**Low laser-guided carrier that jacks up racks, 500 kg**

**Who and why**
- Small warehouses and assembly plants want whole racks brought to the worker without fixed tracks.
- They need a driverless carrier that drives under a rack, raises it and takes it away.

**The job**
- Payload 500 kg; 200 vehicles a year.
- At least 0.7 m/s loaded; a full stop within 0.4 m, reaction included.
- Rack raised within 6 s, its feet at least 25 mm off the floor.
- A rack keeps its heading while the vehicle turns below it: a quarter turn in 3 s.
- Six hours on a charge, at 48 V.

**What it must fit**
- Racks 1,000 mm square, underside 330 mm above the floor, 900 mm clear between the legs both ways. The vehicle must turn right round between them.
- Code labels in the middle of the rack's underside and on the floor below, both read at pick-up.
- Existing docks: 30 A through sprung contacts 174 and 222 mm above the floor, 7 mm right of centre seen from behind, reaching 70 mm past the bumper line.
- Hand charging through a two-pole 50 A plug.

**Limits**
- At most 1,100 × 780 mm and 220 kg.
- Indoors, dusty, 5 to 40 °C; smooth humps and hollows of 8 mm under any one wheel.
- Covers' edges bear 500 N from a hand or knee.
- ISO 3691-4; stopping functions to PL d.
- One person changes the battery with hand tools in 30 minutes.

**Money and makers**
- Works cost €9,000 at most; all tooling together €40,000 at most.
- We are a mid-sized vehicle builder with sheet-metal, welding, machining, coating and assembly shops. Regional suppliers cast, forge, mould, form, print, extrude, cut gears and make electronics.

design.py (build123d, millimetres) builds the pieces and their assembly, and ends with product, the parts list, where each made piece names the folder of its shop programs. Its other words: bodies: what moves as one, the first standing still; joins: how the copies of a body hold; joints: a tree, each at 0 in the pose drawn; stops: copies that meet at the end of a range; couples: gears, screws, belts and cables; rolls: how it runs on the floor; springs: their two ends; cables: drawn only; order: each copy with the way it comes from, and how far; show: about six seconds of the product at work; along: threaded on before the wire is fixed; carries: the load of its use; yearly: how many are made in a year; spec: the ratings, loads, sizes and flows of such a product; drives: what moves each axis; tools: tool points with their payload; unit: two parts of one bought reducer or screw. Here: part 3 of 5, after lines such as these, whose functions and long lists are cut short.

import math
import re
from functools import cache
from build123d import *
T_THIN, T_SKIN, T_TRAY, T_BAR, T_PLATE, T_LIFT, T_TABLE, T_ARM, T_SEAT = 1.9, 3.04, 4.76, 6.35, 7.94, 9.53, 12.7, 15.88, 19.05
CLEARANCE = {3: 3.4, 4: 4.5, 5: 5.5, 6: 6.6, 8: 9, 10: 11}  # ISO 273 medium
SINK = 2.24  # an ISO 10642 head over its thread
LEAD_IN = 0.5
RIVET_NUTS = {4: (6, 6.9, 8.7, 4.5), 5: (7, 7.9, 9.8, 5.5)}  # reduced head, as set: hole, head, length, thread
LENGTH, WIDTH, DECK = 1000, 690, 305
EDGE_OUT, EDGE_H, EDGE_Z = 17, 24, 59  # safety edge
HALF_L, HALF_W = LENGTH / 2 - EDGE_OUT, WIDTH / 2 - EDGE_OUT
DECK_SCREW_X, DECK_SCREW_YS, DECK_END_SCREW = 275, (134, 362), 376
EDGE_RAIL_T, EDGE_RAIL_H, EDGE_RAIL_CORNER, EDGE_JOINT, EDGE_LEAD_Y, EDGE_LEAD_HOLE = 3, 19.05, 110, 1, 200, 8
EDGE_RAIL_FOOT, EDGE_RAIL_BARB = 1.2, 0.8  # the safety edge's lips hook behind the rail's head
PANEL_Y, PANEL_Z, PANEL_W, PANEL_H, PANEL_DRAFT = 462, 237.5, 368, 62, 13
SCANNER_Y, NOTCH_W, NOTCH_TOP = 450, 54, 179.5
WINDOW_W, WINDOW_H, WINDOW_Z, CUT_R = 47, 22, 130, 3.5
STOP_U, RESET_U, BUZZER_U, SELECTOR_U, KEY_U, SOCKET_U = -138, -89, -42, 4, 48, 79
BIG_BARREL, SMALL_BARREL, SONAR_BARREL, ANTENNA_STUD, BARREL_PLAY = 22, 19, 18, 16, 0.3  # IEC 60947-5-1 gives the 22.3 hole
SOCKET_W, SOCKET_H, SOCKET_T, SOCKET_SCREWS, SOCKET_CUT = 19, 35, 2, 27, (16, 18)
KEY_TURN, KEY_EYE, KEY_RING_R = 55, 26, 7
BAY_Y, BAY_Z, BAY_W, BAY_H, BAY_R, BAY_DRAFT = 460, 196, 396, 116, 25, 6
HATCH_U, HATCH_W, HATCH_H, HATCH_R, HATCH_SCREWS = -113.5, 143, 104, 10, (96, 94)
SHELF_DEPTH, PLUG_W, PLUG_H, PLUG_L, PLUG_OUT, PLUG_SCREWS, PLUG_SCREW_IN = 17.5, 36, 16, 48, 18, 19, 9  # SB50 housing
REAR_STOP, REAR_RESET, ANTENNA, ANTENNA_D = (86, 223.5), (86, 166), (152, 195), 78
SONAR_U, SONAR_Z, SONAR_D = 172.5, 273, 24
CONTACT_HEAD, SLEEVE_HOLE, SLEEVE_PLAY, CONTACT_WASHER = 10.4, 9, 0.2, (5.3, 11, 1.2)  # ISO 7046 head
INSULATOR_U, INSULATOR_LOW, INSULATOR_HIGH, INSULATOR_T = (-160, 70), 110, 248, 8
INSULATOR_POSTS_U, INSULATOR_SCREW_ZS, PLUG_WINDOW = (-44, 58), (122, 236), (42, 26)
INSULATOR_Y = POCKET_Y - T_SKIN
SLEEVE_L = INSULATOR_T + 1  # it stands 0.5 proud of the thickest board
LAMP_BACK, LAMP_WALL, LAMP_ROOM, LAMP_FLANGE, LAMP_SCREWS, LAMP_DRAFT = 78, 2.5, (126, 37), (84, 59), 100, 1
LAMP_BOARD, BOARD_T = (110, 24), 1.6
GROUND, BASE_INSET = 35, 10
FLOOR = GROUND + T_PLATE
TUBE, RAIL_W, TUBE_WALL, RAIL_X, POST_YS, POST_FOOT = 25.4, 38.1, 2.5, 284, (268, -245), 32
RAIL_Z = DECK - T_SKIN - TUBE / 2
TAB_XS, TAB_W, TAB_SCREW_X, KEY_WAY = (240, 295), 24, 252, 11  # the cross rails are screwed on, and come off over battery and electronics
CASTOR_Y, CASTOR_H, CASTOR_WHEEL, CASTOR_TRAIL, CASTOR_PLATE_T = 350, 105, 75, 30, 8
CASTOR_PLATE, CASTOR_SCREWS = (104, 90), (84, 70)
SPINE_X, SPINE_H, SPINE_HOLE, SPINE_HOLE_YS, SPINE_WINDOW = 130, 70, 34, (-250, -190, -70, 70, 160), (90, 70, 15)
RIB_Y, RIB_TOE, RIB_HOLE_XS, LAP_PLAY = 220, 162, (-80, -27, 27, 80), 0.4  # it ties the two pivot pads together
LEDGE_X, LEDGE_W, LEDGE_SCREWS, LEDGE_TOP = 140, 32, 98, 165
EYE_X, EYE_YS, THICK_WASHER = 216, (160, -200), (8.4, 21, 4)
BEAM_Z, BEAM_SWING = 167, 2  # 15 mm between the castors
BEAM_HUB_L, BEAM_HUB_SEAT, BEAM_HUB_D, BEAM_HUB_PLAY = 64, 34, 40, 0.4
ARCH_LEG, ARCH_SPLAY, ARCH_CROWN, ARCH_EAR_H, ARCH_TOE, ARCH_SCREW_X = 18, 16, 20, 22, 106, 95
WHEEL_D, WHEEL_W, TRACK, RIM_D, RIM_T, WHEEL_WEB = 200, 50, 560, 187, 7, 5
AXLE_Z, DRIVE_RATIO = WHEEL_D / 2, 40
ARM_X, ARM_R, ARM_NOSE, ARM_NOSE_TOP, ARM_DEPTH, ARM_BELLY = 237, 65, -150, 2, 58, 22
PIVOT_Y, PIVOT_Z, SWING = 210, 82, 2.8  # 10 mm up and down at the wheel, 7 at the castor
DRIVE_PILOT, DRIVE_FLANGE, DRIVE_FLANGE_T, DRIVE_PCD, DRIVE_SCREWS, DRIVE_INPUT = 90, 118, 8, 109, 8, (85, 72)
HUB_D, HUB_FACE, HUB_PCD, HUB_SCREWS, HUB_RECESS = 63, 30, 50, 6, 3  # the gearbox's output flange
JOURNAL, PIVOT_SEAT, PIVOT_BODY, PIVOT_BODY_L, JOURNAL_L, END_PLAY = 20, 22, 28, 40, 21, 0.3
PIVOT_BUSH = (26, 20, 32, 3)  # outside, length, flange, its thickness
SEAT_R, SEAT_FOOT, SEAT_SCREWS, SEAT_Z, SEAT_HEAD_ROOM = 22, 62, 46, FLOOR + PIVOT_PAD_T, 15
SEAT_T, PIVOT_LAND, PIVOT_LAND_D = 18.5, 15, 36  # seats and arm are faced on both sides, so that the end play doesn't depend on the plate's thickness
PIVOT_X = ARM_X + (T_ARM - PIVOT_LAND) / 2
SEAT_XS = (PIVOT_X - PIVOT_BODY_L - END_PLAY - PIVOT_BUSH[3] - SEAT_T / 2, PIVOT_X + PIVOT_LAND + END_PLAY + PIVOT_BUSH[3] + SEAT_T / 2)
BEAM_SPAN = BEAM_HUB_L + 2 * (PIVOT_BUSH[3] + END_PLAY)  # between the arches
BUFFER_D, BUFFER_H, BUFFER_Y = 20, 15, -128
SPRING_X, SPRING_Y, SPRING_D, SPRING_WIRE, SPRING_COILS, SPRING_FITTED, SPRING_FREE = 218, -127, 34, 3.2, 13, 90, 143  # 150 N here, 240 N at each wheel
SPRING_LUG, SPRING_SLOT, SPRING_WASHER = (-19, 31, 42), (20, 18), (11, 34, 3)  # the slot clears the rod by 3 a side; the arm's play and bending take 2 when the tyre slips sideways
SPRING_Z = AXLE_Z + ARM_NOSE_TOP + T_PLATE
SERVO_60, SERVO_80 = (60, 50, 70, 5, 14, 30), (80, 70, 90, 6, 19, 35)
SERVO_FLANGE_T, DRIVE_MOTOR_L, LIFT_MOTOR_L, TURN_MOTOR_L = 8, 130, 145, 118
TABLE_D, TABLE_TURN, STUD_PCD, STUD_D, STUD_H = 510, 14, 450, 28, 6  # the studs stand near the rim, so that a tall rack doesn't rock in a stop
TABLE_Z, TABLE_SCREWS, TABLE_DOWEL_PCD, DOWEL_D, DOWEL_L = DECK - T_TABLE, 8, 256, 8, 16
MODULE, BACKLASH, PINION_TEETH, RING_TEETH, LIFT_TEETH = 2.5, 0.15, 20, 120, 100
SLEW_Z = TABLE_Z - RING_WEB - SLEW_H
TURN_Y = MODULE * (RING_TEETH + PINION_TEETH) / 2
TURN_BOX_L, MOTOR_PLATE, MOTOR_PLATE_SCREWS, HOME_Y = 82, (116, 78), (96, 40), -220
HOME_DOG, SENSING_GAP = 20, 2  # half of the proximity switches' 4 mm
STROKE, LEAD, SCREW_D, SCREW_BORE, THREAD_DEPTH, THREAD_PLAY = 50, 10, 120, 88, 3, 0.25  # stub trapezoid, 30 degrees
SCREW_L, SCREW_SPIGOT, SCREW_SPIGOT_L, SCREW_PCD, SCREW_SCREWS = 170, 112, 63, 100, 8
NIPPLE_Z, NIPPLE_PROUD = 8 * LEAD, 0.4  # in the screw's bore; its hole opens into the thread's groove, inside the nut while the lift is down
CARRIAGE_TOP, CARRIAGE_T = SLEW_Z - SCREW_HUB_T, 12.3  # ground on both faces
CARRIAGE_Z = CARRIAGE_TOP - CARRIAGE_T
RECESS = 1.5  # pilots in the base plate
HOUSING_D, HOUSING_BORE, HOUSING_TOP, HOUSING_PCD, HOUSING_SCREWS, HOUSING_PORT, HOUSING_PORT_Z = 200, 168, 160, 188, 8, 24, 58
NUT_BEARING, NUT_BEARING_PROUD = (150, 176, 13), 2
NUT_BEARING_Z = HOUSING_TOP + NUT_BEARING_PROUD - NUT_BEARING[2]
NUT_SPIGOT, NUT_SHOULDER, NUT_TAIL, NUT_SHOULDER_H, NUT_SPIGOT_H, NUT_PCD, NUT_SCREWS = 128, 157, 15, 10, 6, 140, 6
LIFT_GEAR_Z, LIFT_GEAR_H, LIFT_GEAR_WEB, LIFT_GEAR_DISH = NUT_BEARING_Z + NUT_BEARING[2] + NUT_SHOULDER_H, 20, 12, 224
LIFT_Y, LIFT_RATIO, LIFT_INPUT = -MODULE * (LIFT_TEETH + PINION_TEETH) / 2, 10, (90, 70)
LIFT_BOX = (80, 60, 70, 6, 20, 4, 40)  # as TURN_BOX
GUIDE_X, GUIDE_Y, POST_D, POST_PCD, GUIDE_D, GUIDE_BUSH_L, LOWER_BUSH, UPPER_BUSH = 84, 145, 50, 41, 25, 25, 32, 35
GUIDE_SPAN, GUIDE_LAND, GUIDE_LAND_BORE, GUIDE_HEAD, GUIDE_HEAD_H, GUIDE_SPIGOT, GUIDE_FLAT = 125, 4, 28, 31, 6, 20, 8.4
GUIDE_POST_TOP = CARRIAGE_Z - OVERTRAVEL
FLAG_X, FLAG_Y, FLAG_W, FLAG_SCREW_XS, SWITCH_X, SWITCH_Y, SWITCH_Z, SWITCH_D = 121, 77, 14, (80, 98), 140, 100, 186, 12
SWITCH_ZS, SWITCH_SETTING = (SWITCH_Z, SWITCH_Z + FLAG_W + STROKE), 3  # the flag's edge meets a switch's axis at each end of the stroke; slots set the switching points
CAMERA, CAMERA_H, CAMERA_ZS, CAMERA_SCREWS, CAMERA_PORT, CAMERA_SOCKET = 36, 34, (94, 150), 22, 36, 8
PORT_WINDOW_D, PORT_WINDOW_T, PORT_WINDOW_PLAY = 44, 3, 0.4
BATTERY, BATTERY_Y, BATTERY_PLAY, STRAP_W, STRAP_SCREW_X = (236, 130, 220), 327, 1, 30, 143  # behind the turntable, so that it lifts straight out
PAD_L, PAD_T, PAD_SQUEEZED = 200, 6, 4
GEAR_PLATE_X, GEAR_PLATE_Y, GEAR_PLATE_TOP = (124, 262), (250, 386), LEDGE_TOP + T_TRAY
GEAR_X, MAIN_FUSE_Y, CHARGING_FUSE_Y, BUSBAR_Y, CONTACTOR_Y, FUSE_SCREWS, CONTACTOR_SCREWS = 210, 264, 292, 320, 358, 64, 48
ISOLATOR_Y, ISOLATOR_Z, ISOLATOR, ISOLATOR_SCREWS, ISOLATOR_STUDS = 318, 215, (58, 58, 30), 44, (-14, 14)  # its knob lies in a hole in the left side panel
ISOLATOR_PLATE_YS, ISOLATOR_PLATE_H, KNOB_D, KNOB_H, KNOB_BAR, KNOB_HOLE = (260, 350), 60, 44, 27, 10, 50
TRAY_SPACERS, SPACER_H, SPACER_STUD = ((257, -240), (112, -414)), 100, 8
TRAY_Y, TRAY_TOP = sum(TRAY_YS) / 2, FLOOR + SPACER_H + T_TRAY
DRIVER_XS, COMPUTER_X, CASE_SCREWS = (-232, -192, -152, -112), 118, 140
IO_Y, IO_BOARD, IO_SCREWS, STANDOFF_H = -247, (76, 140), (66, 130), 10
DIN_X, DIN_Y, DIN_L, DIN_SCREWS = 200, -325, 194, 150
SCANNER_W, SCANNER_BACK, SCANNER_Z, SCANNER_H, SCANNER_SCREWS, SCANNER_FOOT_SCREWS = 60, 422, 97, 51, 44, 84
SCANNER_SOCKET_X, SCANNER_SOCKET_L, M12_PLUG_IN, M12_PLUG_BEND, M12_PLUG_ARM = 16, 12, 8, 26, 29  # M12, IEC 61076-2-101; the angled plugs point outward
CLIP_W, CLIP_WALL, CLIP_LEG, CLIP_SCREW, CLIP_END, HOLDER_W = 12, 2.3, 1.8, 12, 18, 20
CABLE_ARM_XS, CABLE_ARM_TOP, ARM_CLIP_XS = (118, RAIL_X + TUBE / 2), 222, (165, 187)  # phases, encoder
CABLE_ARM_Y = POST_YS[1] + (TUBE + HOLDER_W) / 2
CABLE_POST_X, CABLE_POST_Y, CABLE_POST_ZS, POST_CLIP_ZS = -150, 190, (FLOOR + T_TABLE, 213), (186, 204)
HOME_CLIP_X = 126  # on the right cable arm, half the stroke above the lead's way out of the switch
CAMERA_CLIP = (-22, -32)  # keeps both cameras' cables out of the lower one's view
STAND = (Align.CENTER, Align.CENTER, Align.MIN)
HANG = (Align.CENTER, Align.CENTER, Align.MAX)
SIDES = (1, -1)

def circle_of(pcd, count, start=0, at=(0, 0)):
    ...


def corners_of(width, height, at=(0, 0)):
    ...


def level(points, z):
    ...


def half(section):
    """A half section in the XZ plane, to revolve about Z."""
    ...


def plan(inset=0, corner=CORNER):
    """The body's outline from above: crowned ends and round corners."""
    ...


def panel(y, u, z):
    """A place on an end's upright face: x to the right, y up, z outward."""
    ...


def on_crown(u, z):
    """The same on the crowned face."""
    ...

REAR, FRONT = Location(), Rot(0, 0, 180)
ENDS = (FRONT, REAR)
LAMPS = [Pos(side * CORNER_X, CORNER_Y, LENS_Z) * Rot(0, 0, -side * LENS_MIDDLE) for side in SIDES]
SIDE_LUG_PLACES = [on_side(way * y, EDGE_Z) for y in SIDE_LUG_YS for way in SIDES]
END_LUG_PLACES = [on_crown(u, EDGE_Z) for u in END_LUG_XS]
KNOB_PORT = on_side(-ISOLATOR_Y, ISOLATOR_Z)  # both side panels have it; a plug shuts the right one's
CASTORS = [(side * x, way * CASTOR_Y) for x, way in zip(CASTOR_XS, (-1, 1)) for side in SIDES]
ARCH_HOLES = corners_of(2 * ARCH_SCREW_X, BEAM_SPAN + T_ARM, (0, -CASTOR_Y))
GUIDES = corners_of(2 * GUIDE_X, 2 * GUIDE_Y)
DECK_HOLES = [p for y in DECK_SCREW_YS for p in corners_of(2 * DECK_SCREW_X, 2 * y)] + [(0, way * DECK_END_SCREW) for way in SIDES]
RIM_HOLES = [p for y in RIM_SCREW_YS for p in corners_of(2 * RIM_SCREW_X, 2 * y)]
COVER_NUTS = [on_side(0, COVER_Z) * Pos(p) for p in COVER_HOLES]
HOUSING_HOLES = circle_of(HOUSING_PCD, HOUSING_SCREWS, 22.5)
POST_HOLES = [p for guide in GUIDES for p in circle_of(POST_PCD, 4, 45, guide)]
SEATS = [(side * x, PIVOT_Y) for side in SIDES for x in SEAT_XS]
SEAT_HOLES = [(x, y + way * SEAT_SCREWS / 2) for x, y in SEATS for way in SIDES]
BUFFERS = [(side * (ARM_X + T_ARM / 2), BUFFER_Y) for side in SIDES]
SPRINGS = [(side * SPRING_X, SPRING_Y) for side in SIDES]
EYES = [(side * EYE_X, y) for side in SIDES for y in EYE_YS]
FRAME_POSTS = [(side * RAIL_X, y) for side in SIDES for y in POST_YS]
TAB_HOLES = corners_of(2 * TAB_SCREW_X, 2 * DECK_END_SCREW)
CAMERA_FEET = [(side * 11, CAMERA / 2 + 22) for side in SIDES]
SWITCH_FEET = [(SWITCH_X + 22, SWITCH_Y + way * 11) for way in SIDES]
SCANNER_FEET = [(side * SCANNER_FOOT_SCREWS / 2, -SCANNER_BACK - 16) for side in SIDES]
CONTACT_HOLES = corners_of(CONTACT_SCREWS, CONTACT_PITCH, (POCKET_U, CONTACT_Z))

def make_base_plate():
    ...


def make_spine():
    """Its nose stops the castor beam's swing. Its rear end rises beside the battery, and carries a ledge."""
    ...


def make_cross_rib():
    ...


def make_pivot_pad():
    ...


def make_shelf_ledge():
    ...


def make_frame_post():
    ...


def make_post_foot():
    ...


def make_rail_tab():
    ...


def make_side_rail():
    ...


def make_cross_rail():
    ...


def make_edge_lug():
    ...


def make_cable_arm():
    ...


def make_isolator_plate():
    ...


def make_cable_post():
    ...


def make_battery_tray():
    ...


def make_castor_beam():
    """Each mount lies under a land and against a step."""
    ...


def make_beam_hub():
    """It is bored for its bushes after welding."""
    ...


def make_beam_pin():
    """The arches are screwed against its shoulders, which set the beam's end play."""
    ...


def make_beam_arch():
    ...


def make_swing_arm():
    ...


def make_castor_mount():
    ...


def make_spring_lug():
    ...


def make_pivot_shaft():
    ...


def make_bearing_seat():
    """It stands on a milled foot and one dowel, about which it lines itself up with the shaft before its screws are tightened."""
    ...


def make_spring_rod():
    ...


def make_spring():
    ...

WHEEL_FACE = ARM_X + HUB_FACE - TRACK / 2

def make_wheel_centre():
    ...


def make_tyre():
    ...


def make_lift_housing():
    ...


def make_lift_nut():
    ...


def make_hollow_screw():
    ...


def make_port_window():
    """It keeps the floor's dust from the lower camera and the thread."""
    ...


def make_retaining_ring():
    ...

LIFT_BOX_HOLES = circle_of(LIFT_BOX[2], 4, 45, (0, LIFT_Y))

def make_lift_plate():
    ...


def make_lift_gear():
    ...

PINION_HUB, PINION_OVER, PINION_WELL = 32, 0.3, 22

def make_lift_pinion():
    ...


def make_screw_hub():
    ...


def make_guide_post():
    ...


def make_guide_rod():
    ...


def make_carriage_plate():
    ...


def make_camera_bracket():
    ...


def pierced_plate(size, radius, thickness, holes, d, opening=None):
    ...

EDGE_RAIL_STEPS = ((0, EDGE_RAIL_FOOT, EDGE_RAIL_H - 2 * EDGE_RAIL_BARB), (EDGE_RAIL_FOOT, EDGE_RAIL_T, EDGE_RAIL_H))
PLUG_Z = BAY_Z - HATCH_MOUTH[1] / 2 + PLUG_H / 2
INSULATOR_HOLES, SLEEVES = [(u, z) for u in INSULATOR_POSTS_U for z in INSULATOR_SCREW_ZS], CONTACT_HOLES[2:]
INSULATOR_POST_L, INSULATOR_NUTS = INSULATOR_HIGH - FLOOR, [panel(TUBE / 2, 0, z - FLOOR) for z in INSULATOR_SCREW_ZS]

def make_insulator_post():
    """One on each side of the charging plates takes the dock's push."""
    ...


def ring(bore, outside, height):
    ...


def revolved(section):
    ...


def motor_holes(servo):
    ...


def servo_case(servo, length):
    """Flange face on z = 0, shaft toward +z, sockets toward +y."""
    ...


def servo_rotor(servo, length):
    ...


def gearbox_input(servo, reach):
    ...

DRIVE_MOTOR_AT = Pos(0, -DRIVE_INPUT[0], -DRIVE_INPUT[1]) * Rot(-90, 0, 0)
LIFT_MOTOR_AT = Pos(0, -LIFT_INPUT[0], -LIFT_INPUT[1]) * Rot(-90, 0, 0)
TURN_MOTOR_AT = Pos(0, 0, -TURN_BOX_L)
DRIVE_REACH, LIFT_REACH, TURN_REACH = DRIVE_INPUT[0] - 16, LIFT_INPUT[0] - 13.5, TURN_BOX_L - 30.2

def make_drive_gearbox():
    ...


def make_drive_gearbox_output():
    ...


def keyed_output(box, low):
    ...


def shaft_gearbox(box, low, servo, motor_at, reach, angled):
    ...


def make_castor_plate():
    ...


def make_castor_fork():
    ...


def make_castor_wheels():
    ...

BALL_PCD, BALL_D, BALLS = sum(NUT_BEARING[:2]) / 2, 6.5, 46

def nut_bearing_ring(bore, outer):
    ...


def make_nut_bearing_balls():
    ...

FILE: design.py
def make_pivot_bush():
    outside, length, flange, thick = PIVOT_BUSH
    return revolved([(JOURNAL / 2, thick - length, 0.3), (outside / 2, thick - length, LEAD_IN), (outside / 2, 0), (flange / 2, 0), (flange / 2, thick), (JOURNAL / 2, thick, 0.3)])


def make_guide_bush(outside):
    return revolved([(GUIDE_D / 2, 0, 0.3), (outside / 2, 0, LEAD_IN), (outside / 2, GUIDE_BUSH_L, LEAD_IN), (GUIDE_D / 2, GUIDE_BUSH_L, 0.3)])


NIPPLE_THREAD = 5.5


def make_grease_nipple():
    """DIN 71412 C: the thread points to -z, the head to +x."""
    head = [(0, 0), (3, 0), (3, 4.5), (2.45, 5.9), (2.45, 7.3), (3.25, 8.3), (3.25, 9.4), (1.6, 12), (0, 12)]
    with BuildPart() as nipple:
        revolve(half([(0, -NIPPLE_THREAD), (3, -NIPPLE_THREAD, 0.6), (3, 0), (0, 0)]), Axis.Z)
        with BuildSketch():
            RegularPolygon(4.5, 6, major_radius=False, rotation=30)
        extrude(amount=12.5)
        with Locations(Pos(0, 0, 8) * Rot(0, 90, 0)):
            add(revolved(head))
        with Locations((0, 0, 8)):
            Cylinder(1.25, 20, align=HANG, mode=Mode.SUBTRACT)
    return nipple.part


def make_buffer():
    return revolved([(0, -7), (3, -7), (3, 0), (BUFFER_D / 2, 0), (BUFFER_D / 2, BUFFER_H, 1), (0, BUFFER_H)])


def make_eye_bolt():
    with BuildPart() as eye:
        revolve(half([(0, -13), (4, -13), (4, 0), (10, 0), (10, 3), (6, 6), (0, 6)]), Axis.Z)
        with Locations((0, 0, 18)):
            Torus(14, 4, rotation=(90, 0, 0))
    return eye.part


def make_rivet_nut(size):
    hole, head, length, threaded = RIVET_NUTS[size]
    neck = size / 2 + 0.3  # the collar that it folds behind the sheet isn't drawn
    return revolved([(neck, 0), (head / 2, 0), (hole / 2, (hole - head) / 2), (hole / 2, -length, 0.3), (size / 2, -length), (size / 2, threaded - length), (neck, threaded - length)])


def make_clip(d, screw=5):
    """A rubber-lined P-clip on z = 0: its cable runs along y, and its screw stands toward +x."""
    with BuildPart() as clip:
        with BuildSketch(Plane.XZ):
            Rectangle(CLIP_END, CLIP_LEG, align=(Align.MIN, Align.MIN))
            with Locations((0, d / 2 + CLIP_WALL)):
                Circle(d / 2 + CLIP_WALL)
                Circle(d / 2, mode=Mode.SUBTRACT)
        extrude(amount=CLIP_W / 2, both=True)
        with Locations((CLIP_SCREW, 0)):
            Hole(CLEARANCE[screw] / 2)
    return clip.part


def make_battery_pad():
    with BuildPart() as pad:
        Box(PAD_L, STRAP_W, PAD_T, align=HANG)
    return pad.part


def make_grommet():
    neck, lip, grip = EDGE_LEAD_HOLE / 2, EDGE_LEAD_HOLE / 2 + 0.6, (-T_SKIN, EDGE_RAIL_T)
    with BuildPart() as grommet:
        revolve(half([(2.2, grip[0] - 1.2), (neck, grip[0] - 1.2), (lip, grip[0]), (neck, grip[0]), (neck, grip[1]), (neck + 1.5, grip[1]), (neck + 1.5, grip[1] + 1, 0.4), (2.2, grip[1] + 1)]), Axis.Z)
    return grommet.part


def make_safety_edge():
    with BuildPart() as edge:
        extrude(plan(-EDGE_OUT), EDGE_H / 2, both=True)
        fillet(edge.edges().group_by(Axis.Z)[0] + edge.edges().group_by(Axis.Z)[-1], EDGE_H / 2 - 1)
        head = plan(-EDGE_RAIL_T, EDGE_RAIL_CORNER) - plan(-EDGE_RAIL_FOOT, EDGE_RAIL_CORNER)
        for room, height in ((plan(), 2 * EDGE_H), (plan(-EDGE_RAIL_FOOT, EDGE_RAIL_CORNER), EDGE_RAIL_STEPS[0][2]), (head, EDGE_RAIL_H), (plan(6 - EDGE_OUT), EDGE_H / 2)):  # the last holds the contact strip
            extrude(room, height / 2, both=True, mode=Mode.SUBTRACT)
        split(bisect_by=Plane.XZ.offset(-EDGE_JOINT), keep=Keep.BOTTOM)
    return edge.part


def barrel(d, depth, front):
    """A panel unit's half section: its thread behind the face at z = 0, then what stands in front."""
    return [(0, -depth), (d / 2 - 2, -depth), (d / 2 - 2, -16), (d / 2, -16), (d / 2, 0), *front]


def make_stop_body():
    return revolved(barrel(BIG_BARREL, 40, [(12.5, 0), (12.5, 9, 1), (8, 9), (8, 2), (0, 2)]))


def make_stop_head():
    with BuildPart() as head:
        revolve(half([(0, 7), (8, 7), (8, 15), (14, 15), (14, 27), (0, 28.5)]), Axis.Z)
        fillet(head.edges().filter_by(GeomType.CIRCLE).sort_by(Axis.Z)[-1], 3)
    return head.part


def make_reset_body():
    return revolved(barrel(BIG_BARREL, 40, [(14.5, 0), (14.5, 11, 1.5), (10.5, 11), (10.5, 5), (0, 5)]))


def make_reset_cap():
    return revolved([(0, 5), (10.5, 5), (10.5, 10.5, 0.5), (0, 10.5)])


def make_buzzer():
    with BuildPart() as buzzer:
        revolve(half(barrel(BIG_BARREL, 36, [(19, 0), (19, 4, 1), (12.5, 4), (12.5, 17), (0, 18)])), Axis.Z)
        with Locations(level([(0, 0), *circle_of(7, 6), *circle_of(14, 12), *circle_of(20, 18)], 18)):
            Hole(1, 3)
    return buzzer.part


def make_buzzer_bezel():
    return revolved([(12.5, 4), (17.5, 4), (17.5, 9, 0.5), (16, 9), (16, 17, 1.5), (12.5, 17)])


def make_selector():
    with BuildPart() as selector:
        revolve(half(barrel(SMALL_BARREL, 34, [(12, 0), (12, 1.5), (9.5, 3.5), (8.5, 3.5), (8.5, 2.5), (8, 2.5), (8, 6, 0.5), (0, 6)])), Axis.Z)
        with BuildSketch(Plane.XY.offset(6)):
            SlotOverall(14, 4.5, rotation=-KEY_TURN)
        extrude(amount=7)
    return selector.part

def make_key_switch():
    with BuildPart() as switch:
        revolve(half(barrel(SMALL_BARREL, 38, [(12, 0), (12, 1.5), (9.5, 3.5), (8, 3.5), (8, 6, 0.5), (0, 6)])), Axis.Z)
        with Locations((0, 0, 6)):
            Box(5, 1.6, 15, align=HANG, mode=Mode.SUBTRACT)
    return switch.part


KEY_BOW, KEY_BLADE = 20, 15  # the first from the eye, the second on from there to the tip


def make_key():
    """The eye is at the origin, the blade points to -z."""
    with BuildPart() as key:
        with BuildSketch(Plane.XZ) as bow:
            Polygon((-4, -KEY_BOW + 2), (4, -KEY_BOW + 2), (8, -8), (6, 4.5), (-6, 4.5), (-8, -8), align=None)
            fillet(bow.vertices(), 3)
            Circle(2.8, mode=Mode.SUBTRACT)
        extrude(amount=1.5, both=True)
        with BuildSketch(Plane.XZ):
            Polygon((-2.5, -10), (-2.5, 3 - KEY_BOW - KEY_BLADE), (0, -KEY_BOW - KEY_BLADE), (2.5, 3 - KEY_BOW - KEY_BLADE), (2.5, -10), align=None)
        extrude(amount=0.8, both=True)
    return key.part


def make_key_ring():
    with BuildPart() as piece:
        Torus(KEY_RING_R, 0.5)
    return piece.part


def make_steel_button():
    return revolved(barrel(SMALL_BARREL, 30, [(11, 0), (11, 1), (9.5, 2.2), (8, 2.2), (8, 1.2), (7.2, 1.2), (7.2, 2.2, 0.3), (0, 2.2)]))


def make_network_socket():
    with BuildPart() as socket:
        add(pierced_plate((SOCKET_W, SOCKET_H), 1.5, SOCKET_T, [(0, way * SOCKET_SCREWS / 2) for way in SIDES], CLEARANCE[3]))
        with BuildSketch():
            RectangleRounded(SOCKET_CUT[0] - 0.6, SOCKET_CUT[1] - 0.6, CUT_R)
        extrude(amount=-30)
        with BuildSketch(Plane.XY.offset(SOCKET_T)):  # RJ45, IEC 60603-7
            Rectangle(11.9, 7.5)
            Rectangle(6.2, 6.5, align=(Align.CENTER, Align.MAX))
        extrude(amount=-15, mode=Mode.SUBTRACT)
    return socket.part


def make_sonar():
    return revolved(barrel(SONAR_BARREL, 26, [(SONAR_D / 2, 0), (SONAR_D / 2, 1), (SONAR_D / 2 - 2, 3), (8, 3), (8, 2), (7.3, 2), (7.3, 3), (0, 3)]))


def make_antenna():
    with BuildPart() as antenna:
        revolve(half(barrel(ANTENNA_STUD, 20, [(ANTENNA_D / 2, 0), (ANTENNA_D / 2, 13), (0, 14)])), Axis.Z)
        fillet(antenna.edges().filter_by(GeomType.CIRCLE).sort_by(Axis.Z)[-1], 3)
    return antenna.part


def make_charging_plug():
    nose = 13
    with BuildPart() as plug:
        with Locations((0, 0, PLUG_OUT)):
            Box(PLUG_W, PLUG_H, PLUG_L, align=HANG)
            chamfer(plug.edges().filter_by(Axis.Z), 1)
            with Locations([(side * (PLUG_W / 4 + 0.3), -3) for side in SIDES]):
                Box(13, 7, 18, align=HANG, mode=Mode.SUBTRACT)
            for x, width, drop in ((0, 6, 7), (PLUG_W / 2, 5, 7), (-PLUG_W / 2, 5, 7), (0, PLUG_W, 1.5)):  # two hoods, with the polarising key between them
                with Locations((x, PLUG_H / 2)):
                    Box(width, 2 * drop, nose, align=HANG, mode=Mode.SUBTRACT)
        with Locations([(0, PLUG_H / 2, PLUG_OUT - nose - z) for z in (4, 8, 19, 23)]):
            Box(PLUG_W, 1.6, 2, mode=Mode.SUBTRACT)  # grip ribs
        with Locations([Pos(side * PLUG_SCREWS / 2, 0, -PLUG_SCREW_IN) * Rot(-90, 0, 0) for side in SIDES]):
            Hole(1.8)
    return plug.part


LUG_T, LUG_L = 1, 20


def make_cable_lug():
    with BuildPart() as lug:
        with BuildSketch():
            Circle(5.5)
            Rectangle(7, 12, align=(Align.CENTER, Align.MAX))
            Circle(2.65, mode=Mode.SUBTRACT)
        extrude(amount=LUG_T)
        with Locations((0, 5 - LUG_L, 3.5)):
            Box(7, 10, 7)
    return lug.part


SCANNER_SOCKETS = [(side * SCANNER_SOCKET_X, 0) for side in SIDES]


def make_scanner_base():
    """Drawn like the shells, facing +y, about the head's axis."""
    back = SCANNER_BACK - SCANNER_Y
    with BuildPart() as base:
        with BuildSketch():
            RectangleRounded(SCANNER_W, -2 * back, 5)
        extrude(amount=SCANNER_H)
        with Locations(panel(-back, 0, WINDOW_Z - SCANNER_Z + 1)):
            Box(11, 9, 4, align=HANG, mode=Mode.SUBTRACT)  # service socket
            with Locations([(side * x, -2) for side in SIDES for x in (9, 13)]):
                Hole(1, 1)  # status lamps
        with Locations([panel(back, side * SCANNER_SCREWS / 2, SCANNER_H / 2) * Rot(180, 0, 0) for side in SIDES]):
            Hole(1.5, 7)
        with Locations(SCANNER_SOCKETS):
            Cylinder(6, SCANNER_SOCKET_L, align=HANG)  # M12: Ethernet; 12 poles for supply, safety outputs and the choice of field
    return base.part


def make_angled_plug():
    """Its coupling ring's mouth is on z = 0, and its cable leaves toward +x."""
    with BuildPart() as plug:
        revolve(half([(0, 0), (10, 0, 1), (10, -14, 1), (8, -14), (8, -M12_PLUG_BEND - 9.5, 3), (0, -M12_PLUG_BEND - 9.5)]), Axis.Z)
        with Locations(Pos(0, 0, -M12_PLUG_BEND) * Rot(0, 90, 0)):
            Cone(7.5, 5, M12_PLUG_ARM, align=STAND)
        Hole(6, M12_PLUG_IN)
    return plug.part


def make_scanner_head():
    return revolved([(0, 0), (23, 0), (23, 5), (21, 6), (22.5, 27), (22.5, 30.5, 1), (0, 30.5)])


def make_camera():
    with BuildPart() as camera:
        Box(CAMERA, CAMERA, CAMERA_H)
        chamfer(camera.edges().filter_by(Axis.Z), 2)
        revolve(half([(0, 0), (11, 0), (11, CAMERA_H / 2 + 14, 1), (8, CAMERA_H / 2 + 14), (8, CAMERA_H / 2 + 12), (0, CAMERA_H / 2 + 12)]), Axis.Z)
        with Locations([panel(CAMERA / 2, side * CAMERA_SCREWS / 2, 0) for side in SIDES]):
            Hole(1.5, 7)
        with Locations(FRONT * panel(CAMERA / 2, CAMERA_SOCKET, 0)):
            Hole(4, 4)
    return camera.part


SWITCH_L = 68


def make_proximity_switch():
    return revolved([(0, -SWITCH_L), (4.5, -SWITCH_L), (4.5, 8 - SWITCH_L), (SWITCH_D / 2, 8 - SWITCH_L), (SWITCH_D / 2, 0, LEAD_IN), (0, 0)])


BATTERY_SOCKET_OUT, BATTERY_PINS, BATTERY_BREAKER = 14, ((-50, 193), (-34, 193), (30, 165)), (42, 200)  # y and z on its left face: plus, minus, CAN


def make_battery():
    width, depth, height = BATTERY
    with BuildPart() as battery:
        with BuildSketch():
            RectangleRounded(width, depth, 5)
        extrude(amount=height)
        fillet(battery.edges().group_by(Axis.Z)[0], 3)
        with Locations([(side * 70, 0, height) for side in SIDES]):
            with Locations((0, 45), (0, -45)):
                Box(70, 22, 14, align=HANG, mode=Mode.SUBTRACT)  # grips
        plus, minus, bus, breaker = [Pos(-width / 2, y, z) * Rot(0, -90, 0) for y, z in (*BATTERY_PINS, BATTERY_BREAKER)]
        with Locations(plus, minus):  # one shrouded, keyed socket
            Box(18, 20, BATTERY_SOCKET_OUT, align=STAND)
        with Locations(plus * Pos(0, 0, BATTERY_SOCKET_OUT), minus * Pos(0, 0, BATTERY_SOCKET_OUT)):
            Box(11, 11, 6, align=HANG, mode=Mode.SUBTRACT)
        with Locations(bus):
            Cylinder(7, BATTERY_SOCKET_OUT - 6, align=STAND)
        with Locations(breaker):
            Box(30, 19, 3, align=STAND)
            Box(6, 8, 12, align=STAND)
    return battery.part


def footed(size, apart):
    """A box on a foot with two holes, apart along y."""
    with BuildPart() as unit:
        add(pierced_plate((size[0], apart + 12), 3, 3, [(0, way * apart / 2) for way in SIDES], CLEARANCE[4]))
        Box(*size, align=STAND)
    return unit.part


DRIVER, COMPUTER, SOCKET_YS = (34, 124, 84), (46, 124, 92), (-50, -30, -10, 10, 30, 50)
DRIVER_SOCKETS, COMPUTER_SOCKETS = [(-5, y) for y in SOCKET_YS], [(x, y) for x in (-14, 4) for y in SOCKET_YS[:4]]


def finned_case(size, sockets):
    with BuildPart() as unit:
        add(footed(size, CASE_SCREWS))
        with Locations([(size[0] / 2, y, 6) for y in range(-56, 57, 8)]):
            Box(16, 5, size[2], align=STAND, mode=Mode.SUBTRACT)
        with Locations(level(sockets, size[2])):  # keyed sockets
            Box(14, 18, 6, align=STAND)
        with Locations(level(sockets, size[2] + 2)):
            Box(11, 15, 6, align=STAND, mode=Mode.SUBTRACT)
    return unit.part


def make_contactor():
    with BuildPart() as contactor:
        add(pierced_plate((40, CONTACTOR_SCREWS + 12), 6, 3, [(0, way * CONTACTOR_SCREWS / 2) for way in SIDES], CLEARANCE[4]))
        revolve(half([(0, 0), (19, 0), (19, 50, 2), (0, 50)]), Axis.Z)
        with Locations([(0, way * 9, 50) for way in SIDES]):
            Cylinder(4, 8, align=STAND)
        with Locations((19, 0, 30)):
            Box(8, 10, 8)  # the coil's socket
    return contactor.part


FUSE_STUDS, BUSBAR_STUDS = (-15, 15), (-21, -7, 7, 21)


def studded_block(studs):
    """A fuse holder, busbar or diode module, without its clip-on cover"""
    with BuildPart() as block:
        add(footed((22, FUSE_SCREWS - 14, 22), FUSE_SCREWS))
        with Locations([(0, y, 22) for y in studs]):
            Cylinder(4, 8, align=STAND)
    return block.part


def make_charging_diode():
    with BuildPart() as module:
        add(studded_block(FUSE_STUDS))
        with Locations((-11, 0, 12)):
            Box(8, 10, 8)  # the signal contact's socket
    return module.part


KNOB_SPINDLE = [(0, -16), (9, -16), (9, -10), (5, -10), (5, 0)]  # its cam is shut in the body


def make_isolator():
    """Its face lies on z = 0, and its two studs stand on its back."""
    with BuildPart() as body:
        with BuildSketch():
            RectangleRounded(*ISOLATOR[:2], 4)
        extrude(amount=-ISOLATOR[2])
        with Locations([(x, 0, -ISOLATOR[2]) for x in ISOLATOR_STUDS]):
            Cylinder(4, 8, align=HANG)
        with Locations(corners_of(ISOLATOR_SCREWS, ISOLATOR_SCREWS)):
            Hole(2, 10)
        revolve(half([*KNOB_SPINDLE, (0, 0)]), Axis.Z, mode=Mode.SUBTRACT)
    return body.part


def make_isolator_knob():
    with BuildPart() as knob:
        revolve(half([*KNOB_SPINDLE, (KNOB_D / 2, 0), (KNOB_D / 2, KNOB_H, 1), (0, KNOB_H)]), Axis.Z)
        with BuildSketch(Plane.XY.offset(KNOB_H)):
            SlotOverall(KNOB_D - 4, 10, rotation=90)
        extrude(amount=KNOB_BAR)
        with Locations(Pos(0, 0, KNOB_H + KNOB_BAR - 3.5) * Rot(0, 90, 0)):
            Hole(2.25)  # for a padlock
    return knob.part


def make_hole_plug():
    r = KNOB_HOLE / 2
    return revolved([(0, 0), (r - 1.5, 0), (r - 1.5, -T_SKIN - 4), (r - 0.5, -T_SKIN - 4), (r + 0.5, -T_SKIN), (r, -T_SKIN), (r, 0), (r + 2.5, 0), (r + 2.5, 1.5, 1), (0, 1.5)])


DIN_W, DIN_HAT, DIN_H, DIN_T = 35, 27, 7.5, 1  # EN 60715 TH35


def make_din_rail():
    side = [(DIN_HAT / 2, 0), (DIN_HAT / 2, DIN_H - DIN_T), (DIN_W / 2, DIN_H - DIN_T), (DIN_W / 2, DIN_H), (DIN_HAT / 2 - DIN_T, DIN_H), (DIN_HAT / 2 - DIN_T, DIN_T)]
    with BuildPart() as rail:
        with BuildSketch(Plane.XZ):
            Polygon(*side, *[(-x, z) for x, z in side[::-1]], align=None)
        extrude(amount=DIN_L / 2, both=True)
        with Locations([(0, way * DIN_SCREWS / 2) for way in SIDES]):
            Hole(CLEARANCE[4] / 2)
    return rail.part


DIN_UNITS = {"Terminal block": (-82, 26, 50), "Converter": (-48, 40, 70), "Fuse block": (-14, 26, 60), "Safety relay": (34, 67.5, 74), "Radio": (82, 26, 60)}  # y on the rail, width, height


def din_terminals(name):
    _, width, height = DIN_UNITS[name]
    return [(x, y, height - 14 * (abs(x) > 32)) for x in range(-40, 41, 20) for y in ((-28, -17, -6, 6, 17, 28) if width > 40 else (-6, 6))]


def din_unit(name):
    _, width, height = DIN_UNITS[name]
    with BuildPart() as unit:
        with BuildSketch(Plane.XZ):
            Polygon((-48, 4), (48, 4), (48, height - 14), (32, height - 14), (32, height), (-32, height), (-32, height - 14), (-48, height - 14), align=None)
            with Locations((0, DIN_H)):
                Rectangle(DIN_W, DIN_T, align=(Align.CENTER, Align.MAX), mode=Mode.SUBTRACT)
                Rectangle(DIN_W - 3, DIN_H, align=(Align.CENTER, Align.MAX), mode=Mode.SUBTRACT)
        extrude(amount=width / 2, both=True)
        with Locations(din_terminals(name)):
            Hole(3.6, 4)
    return unit.part


# Standard fasteners

HEADS = {"ISO4762": {3: 5.5, 4: 7, 5: 8.5, 6: 10, 8: 13, 10: 16}, "ISO7380": {3: 5.7, 4: 7.6, 5: 9.5, 6: 10.5, 8: 14}, "ISO7045": {3: 5.6}, "ISO7046": {5: CONTACT_HEAD}}


@cache
def make_screw(name):
    standard, size = name.split(" M")
    d, length = map(int, size.split("x"))
    shank, key, top = [(0, -length), (d / 2, -length, 0.1 * d)], 0.62 * d, 0
    with BuildPart() as screw:
        if standard in ("ISO10642", "ISO7046"):
            r = (SINK * d if standard == "ISO10642" else HEADS[standard][d]) / 2
            revolve(half([*shank, (d / 2, d / 2 - r), (r, 0), (0, 0)]), Axis.Z)
        elif standard == "ISO7045":
            r, top = HEADS[standard][d] / 2, 0.8 * d
            revolve(half([*shank, (d / 2, 0), (r, 0), (r, 0.45 * top), (0.85 * r, 0.8 * top), (0.57 * r, top), (0, top)]), Axis.Z)
        elif standard == "ISO4762":
            key, top = 0.8 * d, d
            revolve(half([*shank, (d / 2, 0), (HEADS[standard][d] / 2, 0), (HEADS[standard][d] / 2, top, 0.1 * d), (0, top)]), Axis.Z)
        else:
            r, top = HEADS[standard][d] / 2, 0.55 * d
            revolve(half([*shank, (d / 2, 0), (r, 0), (r, 0.15 * top), (0.88 * r, 0.45 * top), (0.68 * r, 0.78 * top), (0.42 * r, top), (0, top)]), Axis.Z)
        with BuildSketch(Plane.XY.offset(top)):
            if standard in ("ISO7045", "ISO7046"):  # cross recess
                Rectangle(d, 0.22 * d)
                Rectangle(0.22 * d, d)
            else:
                RegularPolygon(key / 2, 6, major_radius=False)
        extrude(amount=-0.4 * d, mode=Mode.SUBTRACT)
    return screw.part


def make_flanged_screw(name):
    """ISO 7380-2, M5."""
    with BuildPart() as screw:
        add(make_screw(name))
        add(ring(5, 11.8, 1))
    return screw.part


def make_tapping_screw():
    return revolved([(0, -9.5), (0.3, -9.5), (1.45, -7.2), (1.45, 0), (2.75, 0), (2.75, 1.4), (1.8, 2.4), (0, 2.4)])


@cache
def make_nut(d, flats, height):
    with BuildPart() as nut:
        with BuildSketch():
            RegularPolygon(flats / 2, 6, major_radius=False)
            Circle(d / 2, mode=Mode.SUBTRACT)
        extrude(amount=height)
    return nut.part


BOARD_STANDOFF, TRAY_STANDOFF = (3, 5.5, STANDOFF_H, 6, 7), (6, 10, SPACER_H, SPACER_STUD, 12)


def make_standoff(d, flats, height, stud, depth):
    with BuildPart() as standoff:
        with BuildSketch():
            RegularPolygon(flats / 2, 6, major_radius=False)
        extrude(amount=height)
        Cylinder(d / 2, stud, align=HANG)
        with Locations((0, 0, height)):
            Hole(d / 2, depth)
    return standoff.part


def make_dowel():
    return revolved([(0, 0), (DOWEL_D / 2, 0, 0.8), (DOWEL_D / 2, DOWEL_L, 0.8), (0, DOWEL_L)])


# Places

DOWN = Rot(180, 0, 0)
AXLES = [Pos(side * ARM_X, 0, AXLE_Z) * Rot(0, side * 90, 0) for side in SIDES]
WHEELS = [Pos(side * TRACK / 2, 0, AXLE_Z) * Rot(0, side * 90, 0) for side in SIDES]
DRIVE_MOTORS = [axle * DRIVE_MOTOR_AT * Rot(0, 0, side * 90) for axle, side in zip(AXLES, SIDES)]
BEAM = Pos(0, -CASTOR_Y, BEAM_Z) * Rot(90, 0, 0)
BEAM_ENDS = [BEAM * Rot(0, turn, 0) for turn in (0, 180)]  # front, rear
BEAM_BUSHES = [end * Pos(0, 0, BEAM_HUB_L / 2) for end in BEAM_ENDS]
PIVOTS = [Pos(side * PIVOT_X, PIVOT_Y, PIVOT_Z) * Rot(0, side * 90, 0) for side in SIDES]
UPRIGHT = Location(Plane((0, 0, 0), x_dir=(0, 1, 0), z_dir=(1, 0, 0)))
NUT, LIFT_BOX_AT, TURN_BOX_AT = Pos(0, 0, NUT_BEARING_Z), Pos(0, LIFT_Y, HOUSING_TOP), Pos(0, TURN_Y, CARRIAGE_TOP)
LIFT_MOTOR, TURN_MOTOR = LIFT_BOX_AT * LIFT_MOTOR_AT * Rot(0, 0, 90), TURN_BOX_AT * TURN_MOTOR_AT * Rot(0, 0, 90)
LIFT_SHAFT = LIFT_BOX_AT * Rot(0, 0, 180 / PINION_TEETH)
TURN_SHAFT = TURN_BOX_AT * Rot(0, 0, 180 / PINION_TEETH - TABLE_TURN * RING_TEETH / PINION_TEETH)
TABLE = Pos(0, 0, TABLE_Z) * Rot(0, 0, TABLE_TURN)
SLEW = Pos(0, 0, SLEW_Z) * Rot(0, 0, TABLE_TURN)
CAMERAS = [Pos(0, 0, CAMERA_ZS[0]) * Rot(0, 180, 0), Pos(0, 0, CAMERA_ZS[1])]
SWITCHES = [Pos(SWITCH_X, SWITCH_Y, z) * Rot(0, -90, 0) for z in SWITCH_ZS] + [Pos(0, HOME_Y, CARRIAGE_TOP)]
SWITCH_REACH, SWITCH_WALL, SWITCH_NUT_H = [SWITCH_X - FLAG_X - SENSING_GAP] * 2 + [TABLE_Z - T_BAR - SENSING_GAP - CARRIAGE_TOP], [T_SKIN, T_SKIN, CARRIAGE_T], 4
SCANNER = FRONT * Pos(0, SCANNER_Y, SCANNER_Z)
SCANNER_PLUGS = [SCANNER * Pos(x, y, M12_PLUG_IN - SCANNER_SOCKET_L) * Rot(0, 0, 180 * (x < 0)) for x, y in SCANNER_SOCKETS]
ISOLATOR_AT = FRONT * KNOB_PORT * Pos(0, 0, RAIL_X + TUBE / 2 - HALF_W)
HATCH, INSULATOR = panel(BAY_Y, HATCH_U, BAY_Z), panel(INSULATOR_Y, 0, 0)
CONTACT_WASHERS = [INSULATOR * Pos(*at, -(SLEEVE_L + LUG_T if at in SLEEVES else INSULATOR_T) - CONTACT_WASHER[2]) for at in CONTACT_HOLES]
LAMP_PLACES = [end * lamp for end in ENDS for lamp in LAMPS]
LAMP_BOARDS = [lamp * panel(LAMP_BACK - BOARD_T, 0, 0) for lamp in LAMP_PLACES]
LUGS = [end * place for end in ENDS for place in END_LUG_PLACES] + [end * place for end in ENDS for place in SIDE_LUG_PLACES]
PANEL_NUT_H, WASHER_T, NUT_M10_H, NUT_M5_H, NUT_M3_H, PINION_WASHER_T = 4, 4, 8.4, 4.7, 2.4, 1.5
BEHIND = Pos(0, 0, -T_SKIN - PANEL_NUT_H)
INSULATOR_POSTS = [Pos(-u, INSULATOR_Y - INSULATOR_T - TUBE / 2, FLOOR) for u in INSULATOR_POSTS_U]
RIGHT_AND_LEFT = (REAR, FRONT)
IO_AT = Pos(0, IO_Y, TRAY_TOP + STANDOFF_H) * Rot(0, 0, -90)
CABLE_ARMS = [Pos(side * sum(CABLE_ARM_XS) / 2, CABLE_ARM_Y, CABLE_ARM_TOP - T_BAR) * Rot(0, 0, 180 * (side < 0)) for side in SIDES]
PHASE_CLIPS, ENCODER_CLIPS = [[Pos(side * x, CABLE_ARM_Y, CABLE_ARM_TOP) * Rot(0, 0, 180 * (side * way < 0)) for side in SIDES]
                              + [Pos(CABLE_POST_X, CABLE_POST_Y + way * CLIP_SCREW, z) * UPRIGHT * Rot(0, 0, 180 * (way > 0))] for x, z, way in zip(ARM_CLIP_XS, POST_CLIP_ZS, (-1, 1))]
SENSOR_CLIPS = [Pos(HOME_CLIP_X, CABLE_ARM_Y, CABLE_ARM_TOP), Pos(*CAMERA_CLIP, FLOOR - RECESS) * Rot(0, 0, -90)]
SMALL_NUTS = [Pos(x, y, DECK - T_SKIN) for x, y in DECK_HOLES] + [end * place for end in ENDS for place in COVER_NUTS]
LARGE_NUTS = [Pos(x, y, DECK - T_SKIN) for x, y in RIM_HOLES] + [lug * Pos(0, 0, -T_SKIN) for lug in LUGS] + [post * place for post in INSULATOR_POSTS for place in INSULATOR_NUTS]
PLUG_FIXINGS = [HATCH * Pos(side * PLUG_SCREWS / 2, PLUG_Z - BAY_Z + PLUG_H / 2, -PLUG_SCREW_IN) * Rot(-90, 0, 0) for side in SIDES]
GEAR_PLATES = [Pos(0, 0, LEDGE_TOP + T_TRAY / 2) * Rot(0, turn, 0) for turn in (0, 180)]
SWITCHGEAR = {"Main fuse": (-1, MAIN_FUSE_Y), "Charging fuse": (-1, CHARGING_FUSE_Y), "Minus busbar": (-1, BUSBAR_Y), "Main contactor": (-1, CONTACTOR_Y),
              "Plug diode": (1, MAIN_FUSE_Y), "Plate diode": (1, BUSBAR_Y), "Charging contactor": (1, CONTACTOR_Y)}  # side, y
SHELVED = {name: Pos(side * GEAR_X, y, GEAR_PLATE_TOP) * Rot(0, 0, 90) for name, (side, y) in SWITCHGEAR.items()}
DIN_PLACES = {name: Pos(DIN_X, DIN_Y + y, TRAY_TOP) for name, (y, _, _) in DIN_UNITS.items()}


def front(u, z=PANEL_Z):
    return FRONT * panel(PANEL_Y, u, z)


STOPS, RESETS = [front(STOP_U), panel(BAY_Y, *REAR_STOP)], [front(RESET_U), panel(BAY_Y, *REAR_RESET)]
SONARS, KEY_AT = [on_crown(side * SONAR_U, SONAR_Z) for side in SIDES], front(KEY_U) * Pos(0, 0, KEY_EYE)


def spread(piece, points, z=0, on=Location(), turn=Location()):
    return [on * Pos(x, y, z) * turn * piece for x, y in points]


def each(piece, places, shift=Location()):
    return [place * shift * piece for place in places]


# Every screw that goes into a tapped hole of the frame, the drive units, the lift or the turntable gets medium-strength thread locker.
# It cracks ABS, so the rim and edge screws have a dry polyamide patch instead (DIN 267-28). They get 0.3 N m over their running torque, so that the shells slide under them.
SCREWS = {"Castor screw": "ISO4762 M8x16", "Seat screw": "ISO4762 M8x25", "Drive flange screw": "ISO4762 M5x25", "Drive motor screw": "ISO4762 M5x20", "Wheel screw": "ISO4762 M6x16",
          "Housing screw": "ISO10642 M6x20", "Post screw": "ISO10642 M5x16", "Retaining screw": "ISO4762 M5x12", "Lift plate screw": "ISO10642 M6x20", "Lift motor screw": "ISO4762 M6x20",
          "Lift pinion screw": "ISO7380 M6x12", "Lift gear screw": "ISO4762 M6x25", "Hub screw": "ISO4762 M6x25", "Inner ring screw": "ISO4762 M8x30", "Outer ring screw": "ISO4762 M8x30",
          "Rod screw": "ISO4762 M10x20", "Flag screw": "ISO4762 M5x12", "Motor plate screw": "ISO4762 M6x20", "Turn gearbox screw": "ISO4762 M5x16", "Turn motor screw": "ISO4762 M5x20",
          "Turn pinion screw": "ISO7380 M5x12", "Table screw": "ISO10642 M8x25", "Stud screw": "ISO10642 M6x16", "Centre ring screw": "ISO10642 M4x10", "Spring rod screw": "ISO10642 M6x20",
          "Bracket screw": "ISO4762 M5x10", "Camera screw": "ISO4762 M3x8", "Scanner screw": "ISO4762 M3x8", "Tray screw": "ISO4762 M6x12", "Switchgear plate screw": "ISO4762 M6x12",
          "Case screw": "ISO4762 M4x8", "Rail screw": "ISO4762 M4x6", "Board screw": "ISO4762 M3x6", "Switchgear screw": "ISO4762 M4x8", "Strap screw": "ISO4762 M4x6",
          "Insulator screw": "ISO10642 M5x20", "Contact screw": "ISO7046 M5x25", "Plug screw": "ISO4762 M3x25", "Hatch screw": "ISO7380 M4x10", "Socket screw": "ISO7045 M3x8",
          "Foot screw": "ISO10642 M8x20", "Cross rail screw": "ISO4762 M6x10", "Arch screw": "ISO4762 M8x30", "Beam pin screw": "ISO7380 M8x16", "Isolator screw": "ISO4762 M4x12",
          "Edge screw": "ISO7380 M5x16", "Rim screw": "ISO7380 M5x16", "Deck screw": "ISO10642 M4x12", "Cover screw": "ISO7380 M4x12", "Clip screw": "ISO4762 M5x8", "Sensor clip screw": "ISO4762 M4x6"}


def screw(name):
    return make_screw(SCREWS[name + " screw"])


if __name__ == "__main__":
    rotor_60, input_60 = servo_rotor(SERVO_60, DRIVE_MOTOR_L), gearbox_input(SERVO_60, DRIVE_REACH)
    key, motor_flange = make_key(), Pos(0, 0, -SERVO_FLANGE_T) * DOWN
    assembly = Compound(children=[
        Pos(0, 0, GROUND) * make_base_plate(),  # Base plate-1
        *each(make_spine(), [Pos(side * (SPINE_X - T_PLATE / 2) - T_PLATE / 2, 0, FLOOR) for side in SIDES], UPRIGHT),  # Spine
        Pos(0, RIB_Y, FLOOR) * Rot(90, 0, 0) * make_cross_rib(),  # Cross rib-1
        *each(make_pivot_pad(), [Pos(0, PIVOT_Y, FLOOR) * turn for turn in RIGHT_AND_LEFT]),  # Pivot pad
        *spread(make_shelf_ledge(), [(side * LEDGE_X, BATTERY_Y) for side in SIDES], LEDGE_TOP - T_BAR),  # Shelf ledge
        *each(make_insulator_post(), INSULATOR_POSTS),  # Insulator post
        *spread(make_post_foot(), FRAME_POSTS, FLOOR),  # Post foot
        *spread(make_frame_post(), FRAME_POSTS, FLOOR + T_LIFT),  # Frame post
        *spread(screw("Foot"), FRAME_POSTS, GROUND, turn=DOWN),  # Foot screw
        *each(make_rail_tab(), [turn * Pos(sum(TAB_XS) / 2, way * DECK_END_SCREW, RAIL_Z - TUBE / 2 - T_BAR) for turn in RIGHT_AND_LEFT for way in SIDES]),  # Rail tab
        *spread(screw("Cross rail"), TAB_HOLES, RAIL_Z - TUBE / 2 + TUBE_WALL),  # Cross rail screw
        *each(make_side_rail(), ENDS, Pos(RAIL_X, 0, RAIL_Z)),  # Side rail
        *each(make_cross_rail(), ENDS, Pos(0, DECK_END_SCREW, RAIL_Z)),  # Cross rail
        *each(make_edge_lug(), LUGS, Pos(0, 0, -T_SKIN)),  # Edge lug
        Pos(0, BATTERY_Y, FLOOR) * make_battery_tray(),  # Battery tray-1
        *each(make_cable_arm(), CABLE_ARMS),  # Cable arm
        ISOLATOR_AT * make_isolator_plate(),  # Isolator plate-1
        Pos(CABLE_POST_X - T_BAR, CABLE_POST_Y, sum(CABLE_POST_ZS) / 2) * UPRIGHT * make_cable_post(),  # Cable post-1
        *each(make_rivet_nut(4), SMALL_NUTS),  # Small rivet nut
        *each(make_rivet_nut(5), LARGE_NUTS),  # Large rivet nut
        *spread(ring(*THICK_WASHER), EYES, FLOOR),  # Eye washer
        *spread(make_eye_bolt(), EYES, FLOOR + THICK_WASHER[2]),  # Lifting eye
        *spread(make_castor_plate(), CASTORS),  # Castor plate
        *spread(make_castor_fork(), CASTORS),  # Castor fork
        *spread(make_castor_wheels(), CASTORS, turn=Pos(0, CASTOR_TRAIL, CASTOR_WHEEL / 2) * Rot(0, 90, 0)),  # Castor wheels
        *spread(screw("Castor"), [p for at in CASTORS for p in corners_of(*CASTOR_SCREWS, at)], CASTOR_H - CASTOR_PLATE_T, turn=DOWN),  # Castor screw
        BEAM * make_castor_beam(),  # Castor beam-1
        BEAM * make_beam_hub(),  # Beam hub-1
        BEAM * make_beam_pin(),  # Beam pin-1
        *each(make_beam_arch(), BEAM_ENDS, Pos(0, 0, (BEAM_SPAN + T_ARM) / 2)),  # Beam arch
        *each(ring(*THICK_WASHER), BEAM_ENDS, Pos(0, 0, BEAM_SPAN / 2 + T_ARM)),  # Beam pin washer
        *each(screw("Beam pin"), BEAM_ENDS, Pos(0, 0, BEAM_SPAN / 2 + T_ARM + THICK_WASHER[2])),  # Beam pin screw
        *spread(screw("Arch"), ARCH_HOLES, FLOOR + ARCH_EAR_H),  # Arch screw

        *each(make_swing_arm(), [Pos(side * (ARM_X + T_ARM / 2) - T_ARM / 2, 0, AXLE_Z) for side in SIDES], UPRIGHT),  # Swing arm

        *[Pos(x, y, SPRING_Z - T_PLATE) * Rot(0, 0, 180 * (x < 0)) * lug for lug in [make_spring_lug()] for x, y in SPRINGS],  # Spring lug
        *spread(make_castor_mount(), CASTORS[2:] + CASTORS[:2], CASTOR_H),  # Castor mount
        *each(make_pivot_shaft(), PIVOTS),  # Pivot shaft
        *each(make_bearing_seat(), [Pos(side * x, PIVOT_Y, PIVOT_Z) for side in SIDES for x in SEAT_XS], UPRIGHT),  # Bearing seat
        *each(make_pivot_bush(), [Pos(side * (x + way * SEAT_T / 2), PIVOT_Y, PIVOT_Z) * Rot(0, side * way * 90, 0) for side in SIDES for x, way in zip(SEAT_XS, SIDES)] + BEAM_BUSHES),  # Pivot bush
        *spread(make_dowel(), SEATS, SEAT_Z - DOWEL_L / 2),  # Seat dowel
        *spread(screw("Seat"), SEAT_HOLES, FLOOR, turn=DOWN),  # Seat screw
        *spread(make_buffer(), BUFFERS, FLOOR),  # Rubber buffer
        *spread(make_spring_rod(), SPRINGS, FLOOR),  # Spring rod
        *spread(screw("Spring rod"), SPRINGS, GROUND, turn=DOWN),  # Spring rod screw
        *spread(make_spring(), SPRINGS, SPRING_Z),  # Spring
        *spread(ring(*SPRING_WASHER), SPRINGS, SPRING_Z + SPRING_FITTED),  # Spring washer
        *[nut for k in (0, 1) for nut in spread(make_nut(10, 16, NUT_M10_H), SPRINGS, SPRING_Z + SPRING_FITTED + SPRING_WASHER[2] + k * NUT_M10_H)],  # Spring nut
        *each(make_drive_gearbox(), AXLES),  # Drive gearbox
        *each(make_drive_gearbox_output(), AXLES),  # Drive gearbox output
        *each(input_60, DRIVE_MOTORS),  # Drive gearbox input
        *each(servo_case(SERVO_60, DRIVE_MOTOR_L), DRIVE_MOTORS),  # Drive motor
        *each(rotor_60, DRIVE_MOTORS),  # Drive motor rotor
        *[s for motor in DRIVE_MOTORS for s in spread(screw("Drive motor"), motor_holes(SERVO_60), on=motor, turn=motor_flange)],  # Drive motor screw
        *[s for axle in AXLES for s in spread(screw("Drive flange"), circle_of(DRIVE_PCD, DRIVE_SCREWS, 22.5), T_ARM, axle)],  # Drive flange screw
        *each(make_wheel_centre(), WHEELS),  # Wheel centre
        *each(make_tyre(), WHEELS),  # Tyre
        *[s for wheel in WHEELS for s in spread(screw("Wheel"), circle_of(HUB_PCD, HUB_SCREWS), WHEEL_FACE + WHEEL_WEB, wheel)],  # Wheel screw

        Pos(0, 0, FLOOR - RECESS - PORT_WINDOW_T) * make_port_window(),  # Port window-1
        Pos(0, CAMERA / 2, FLOOR - RECESS) * make_camera_bracket(),  # Camera bracket-1
        *each(make_camera(), CAMERAS),  # Camera
        *each(screw("Camera"), [panel(CAMERA / 2 + T_SKIN, side * CAMERA_SCREWS / 2, z) for z in CAMERA_ZS for side in SIDES]),  # Camera screw
        *spread(screw("Bracket"), CAMERA_FEET, FLOOR - RECESS + T_SKIN),  # Bracket screw
        *spread(screw("Bracket"), SWITCH_FEET + SCANNER_FEET, FLOOR + T_SKIN),  # Bracket screw
        Pos(0, 0, FLOOR - RECESS) * make_lift_housing(),  # Lift housing-1
        Pos(-HOUSING_BORE / 2, 0, HOUSING_PORT_Z) * Rot(0, -90, 0) * ring(HOUSING_PORT - 3, HOUSING_PORT, 18),  # Port sleeve-1
        *spread(screw("Housing"), HOUSING_HOLES, GROUND, turn=DOWN),  # Housing screw
        NUT * nut_bearing_ring(BALL_PCD + 0.6 * BALL_D, NUT_BEARING[1]),  # Nut bearing outer ring-1
        NUT * nut_bearing_ring(NUT_BEARING[0], BALL_PCD - 0.6 * BALL_D),  # Nut bearing inner ring-1
        NUT * make_nut_bearing_balls(),  # Nut bearing balls-1
        NUT * make_lift_nut(),  # Lift nut-1
        NUT * Pos(0, 0, -T_SKIN) * make_retaining_ring(),  # Retaining ring-1
        *spread(screw("Retaining"), circle_of(NUT_PCD, NUT_SCREWS, 30), -T_SKIN, NUT, DOWN),  # Retaining screw
        Pos(0, 0, HOUSING_TOP) * make_lift_plate(),  # Lift plate-1
        *spread(screw("Lift plate"), HOUSING_HOLES + LIFT_BOX_HOLES, HOUSING_TOP + T_LIFT),  # Lift plate screw
        LIFT_BOX_AT * shaft_gearbox(LIFT_BOX, 85, SERVO_80, LIFT_MOTOR_AT, LIFT_REACH, True),  # Lift gearbox-1
        LIFT_SHAFT * keyed_output(LIFT_BOX, 85),  # Lift gearbox output-1
        LIFT_MOTOR * gearbox_input(SERVO_80, LIFT_REACH),  # Lift gearbox input-1
        LIFT_MOTOR * servo_case(SERVO_80, LIFT_MOTOR_L),  # Lift motor-1
        LIFT_MOTOR * servo_rotor(SERVO_80, LIFT_MOTOR_L),  # Lift motor rotor-1
        *spread(screw("Lift motor"), motor_holes(SERVO_80), on=LIFT_MOTOR, turn=motor_flange),  # Lift motor screw
        LIFT_SHAFT * Pos(0, 0, LIFT_BOX[5]) * make_lift_pinion(),  # Lift pinion-1
        LIFT_SHAFT * Pos(0, 0, LIFT_BOX[6] + PINION_OVER) * ring(6.4, 25, PINION_WASHER_T),  # Lift pinion washer-1
        LIFT_SHAFT * Pos(0, 0, LIFT_BOX[6] + PINION_OVER + PINION_WASHER_T) * screw("Lift pinion"),  # Lift pinion screw-1
        Pos(0, 0, LIFT_GEAR_Z) * make_lift_gear(),  # Lift gear-1
        *spread(screw("Lift gear"), circle_of(NUT_PCD, NUT_SCREWS), LIFT_GEAR_Z + LIFT_GEAR_WEB),  # Lift gear screw
        Pos(0, 0, CARRIAGE_TOP - SCREW_L) * make_hollow_screw(),  # Hollow screw-1
        Pos(SCREW_BORE / 2 - NIPPLE_PROUD, 0, CARRIAGE_TOP - SCREW_L + NIPPLE_Z) * Rot(0, -90, 0) * make_grease_nipple(),  # Grease nipple-1
        *spread(make_guide_post(), GUIDES, FLOOR - RECESS),  # Guide post
        *spread(make_guide_bush(LOWER_BUSH), GUIDES, GUIDE_POST_TOP - GUIDE_SPAN),  # Guide bush
        *spread(make_guide_bush(UPPER_BUSH), GUIDES, GUIDE_POST_TOP - GUIDE_BUSH_L),  # Upper guide bush
        *spread(screw("Post"), POST_HOLES, GROUND, turn=DOWN),  # Post screw
        *spread(make_guide_rod(), GUIDES, CARRIAGE_Z),  # Guide rod
        *spread(ring(10.5, 28, WASHER_T), GUIDES, CARRIAGE_TOP),  # Rod washer
        *spread(screw("Rod"), GUIDES, CARRIAGE_TOP + WASHER_T),  # Rod screw
        Pos(0, 0, CARRIAGE_Z) * make_carriage_plate(),  # Carriage plate-1
        Pos(0, 0, CARRIAGE_TOP) * make_screw_hub(),  # Screw hub-1
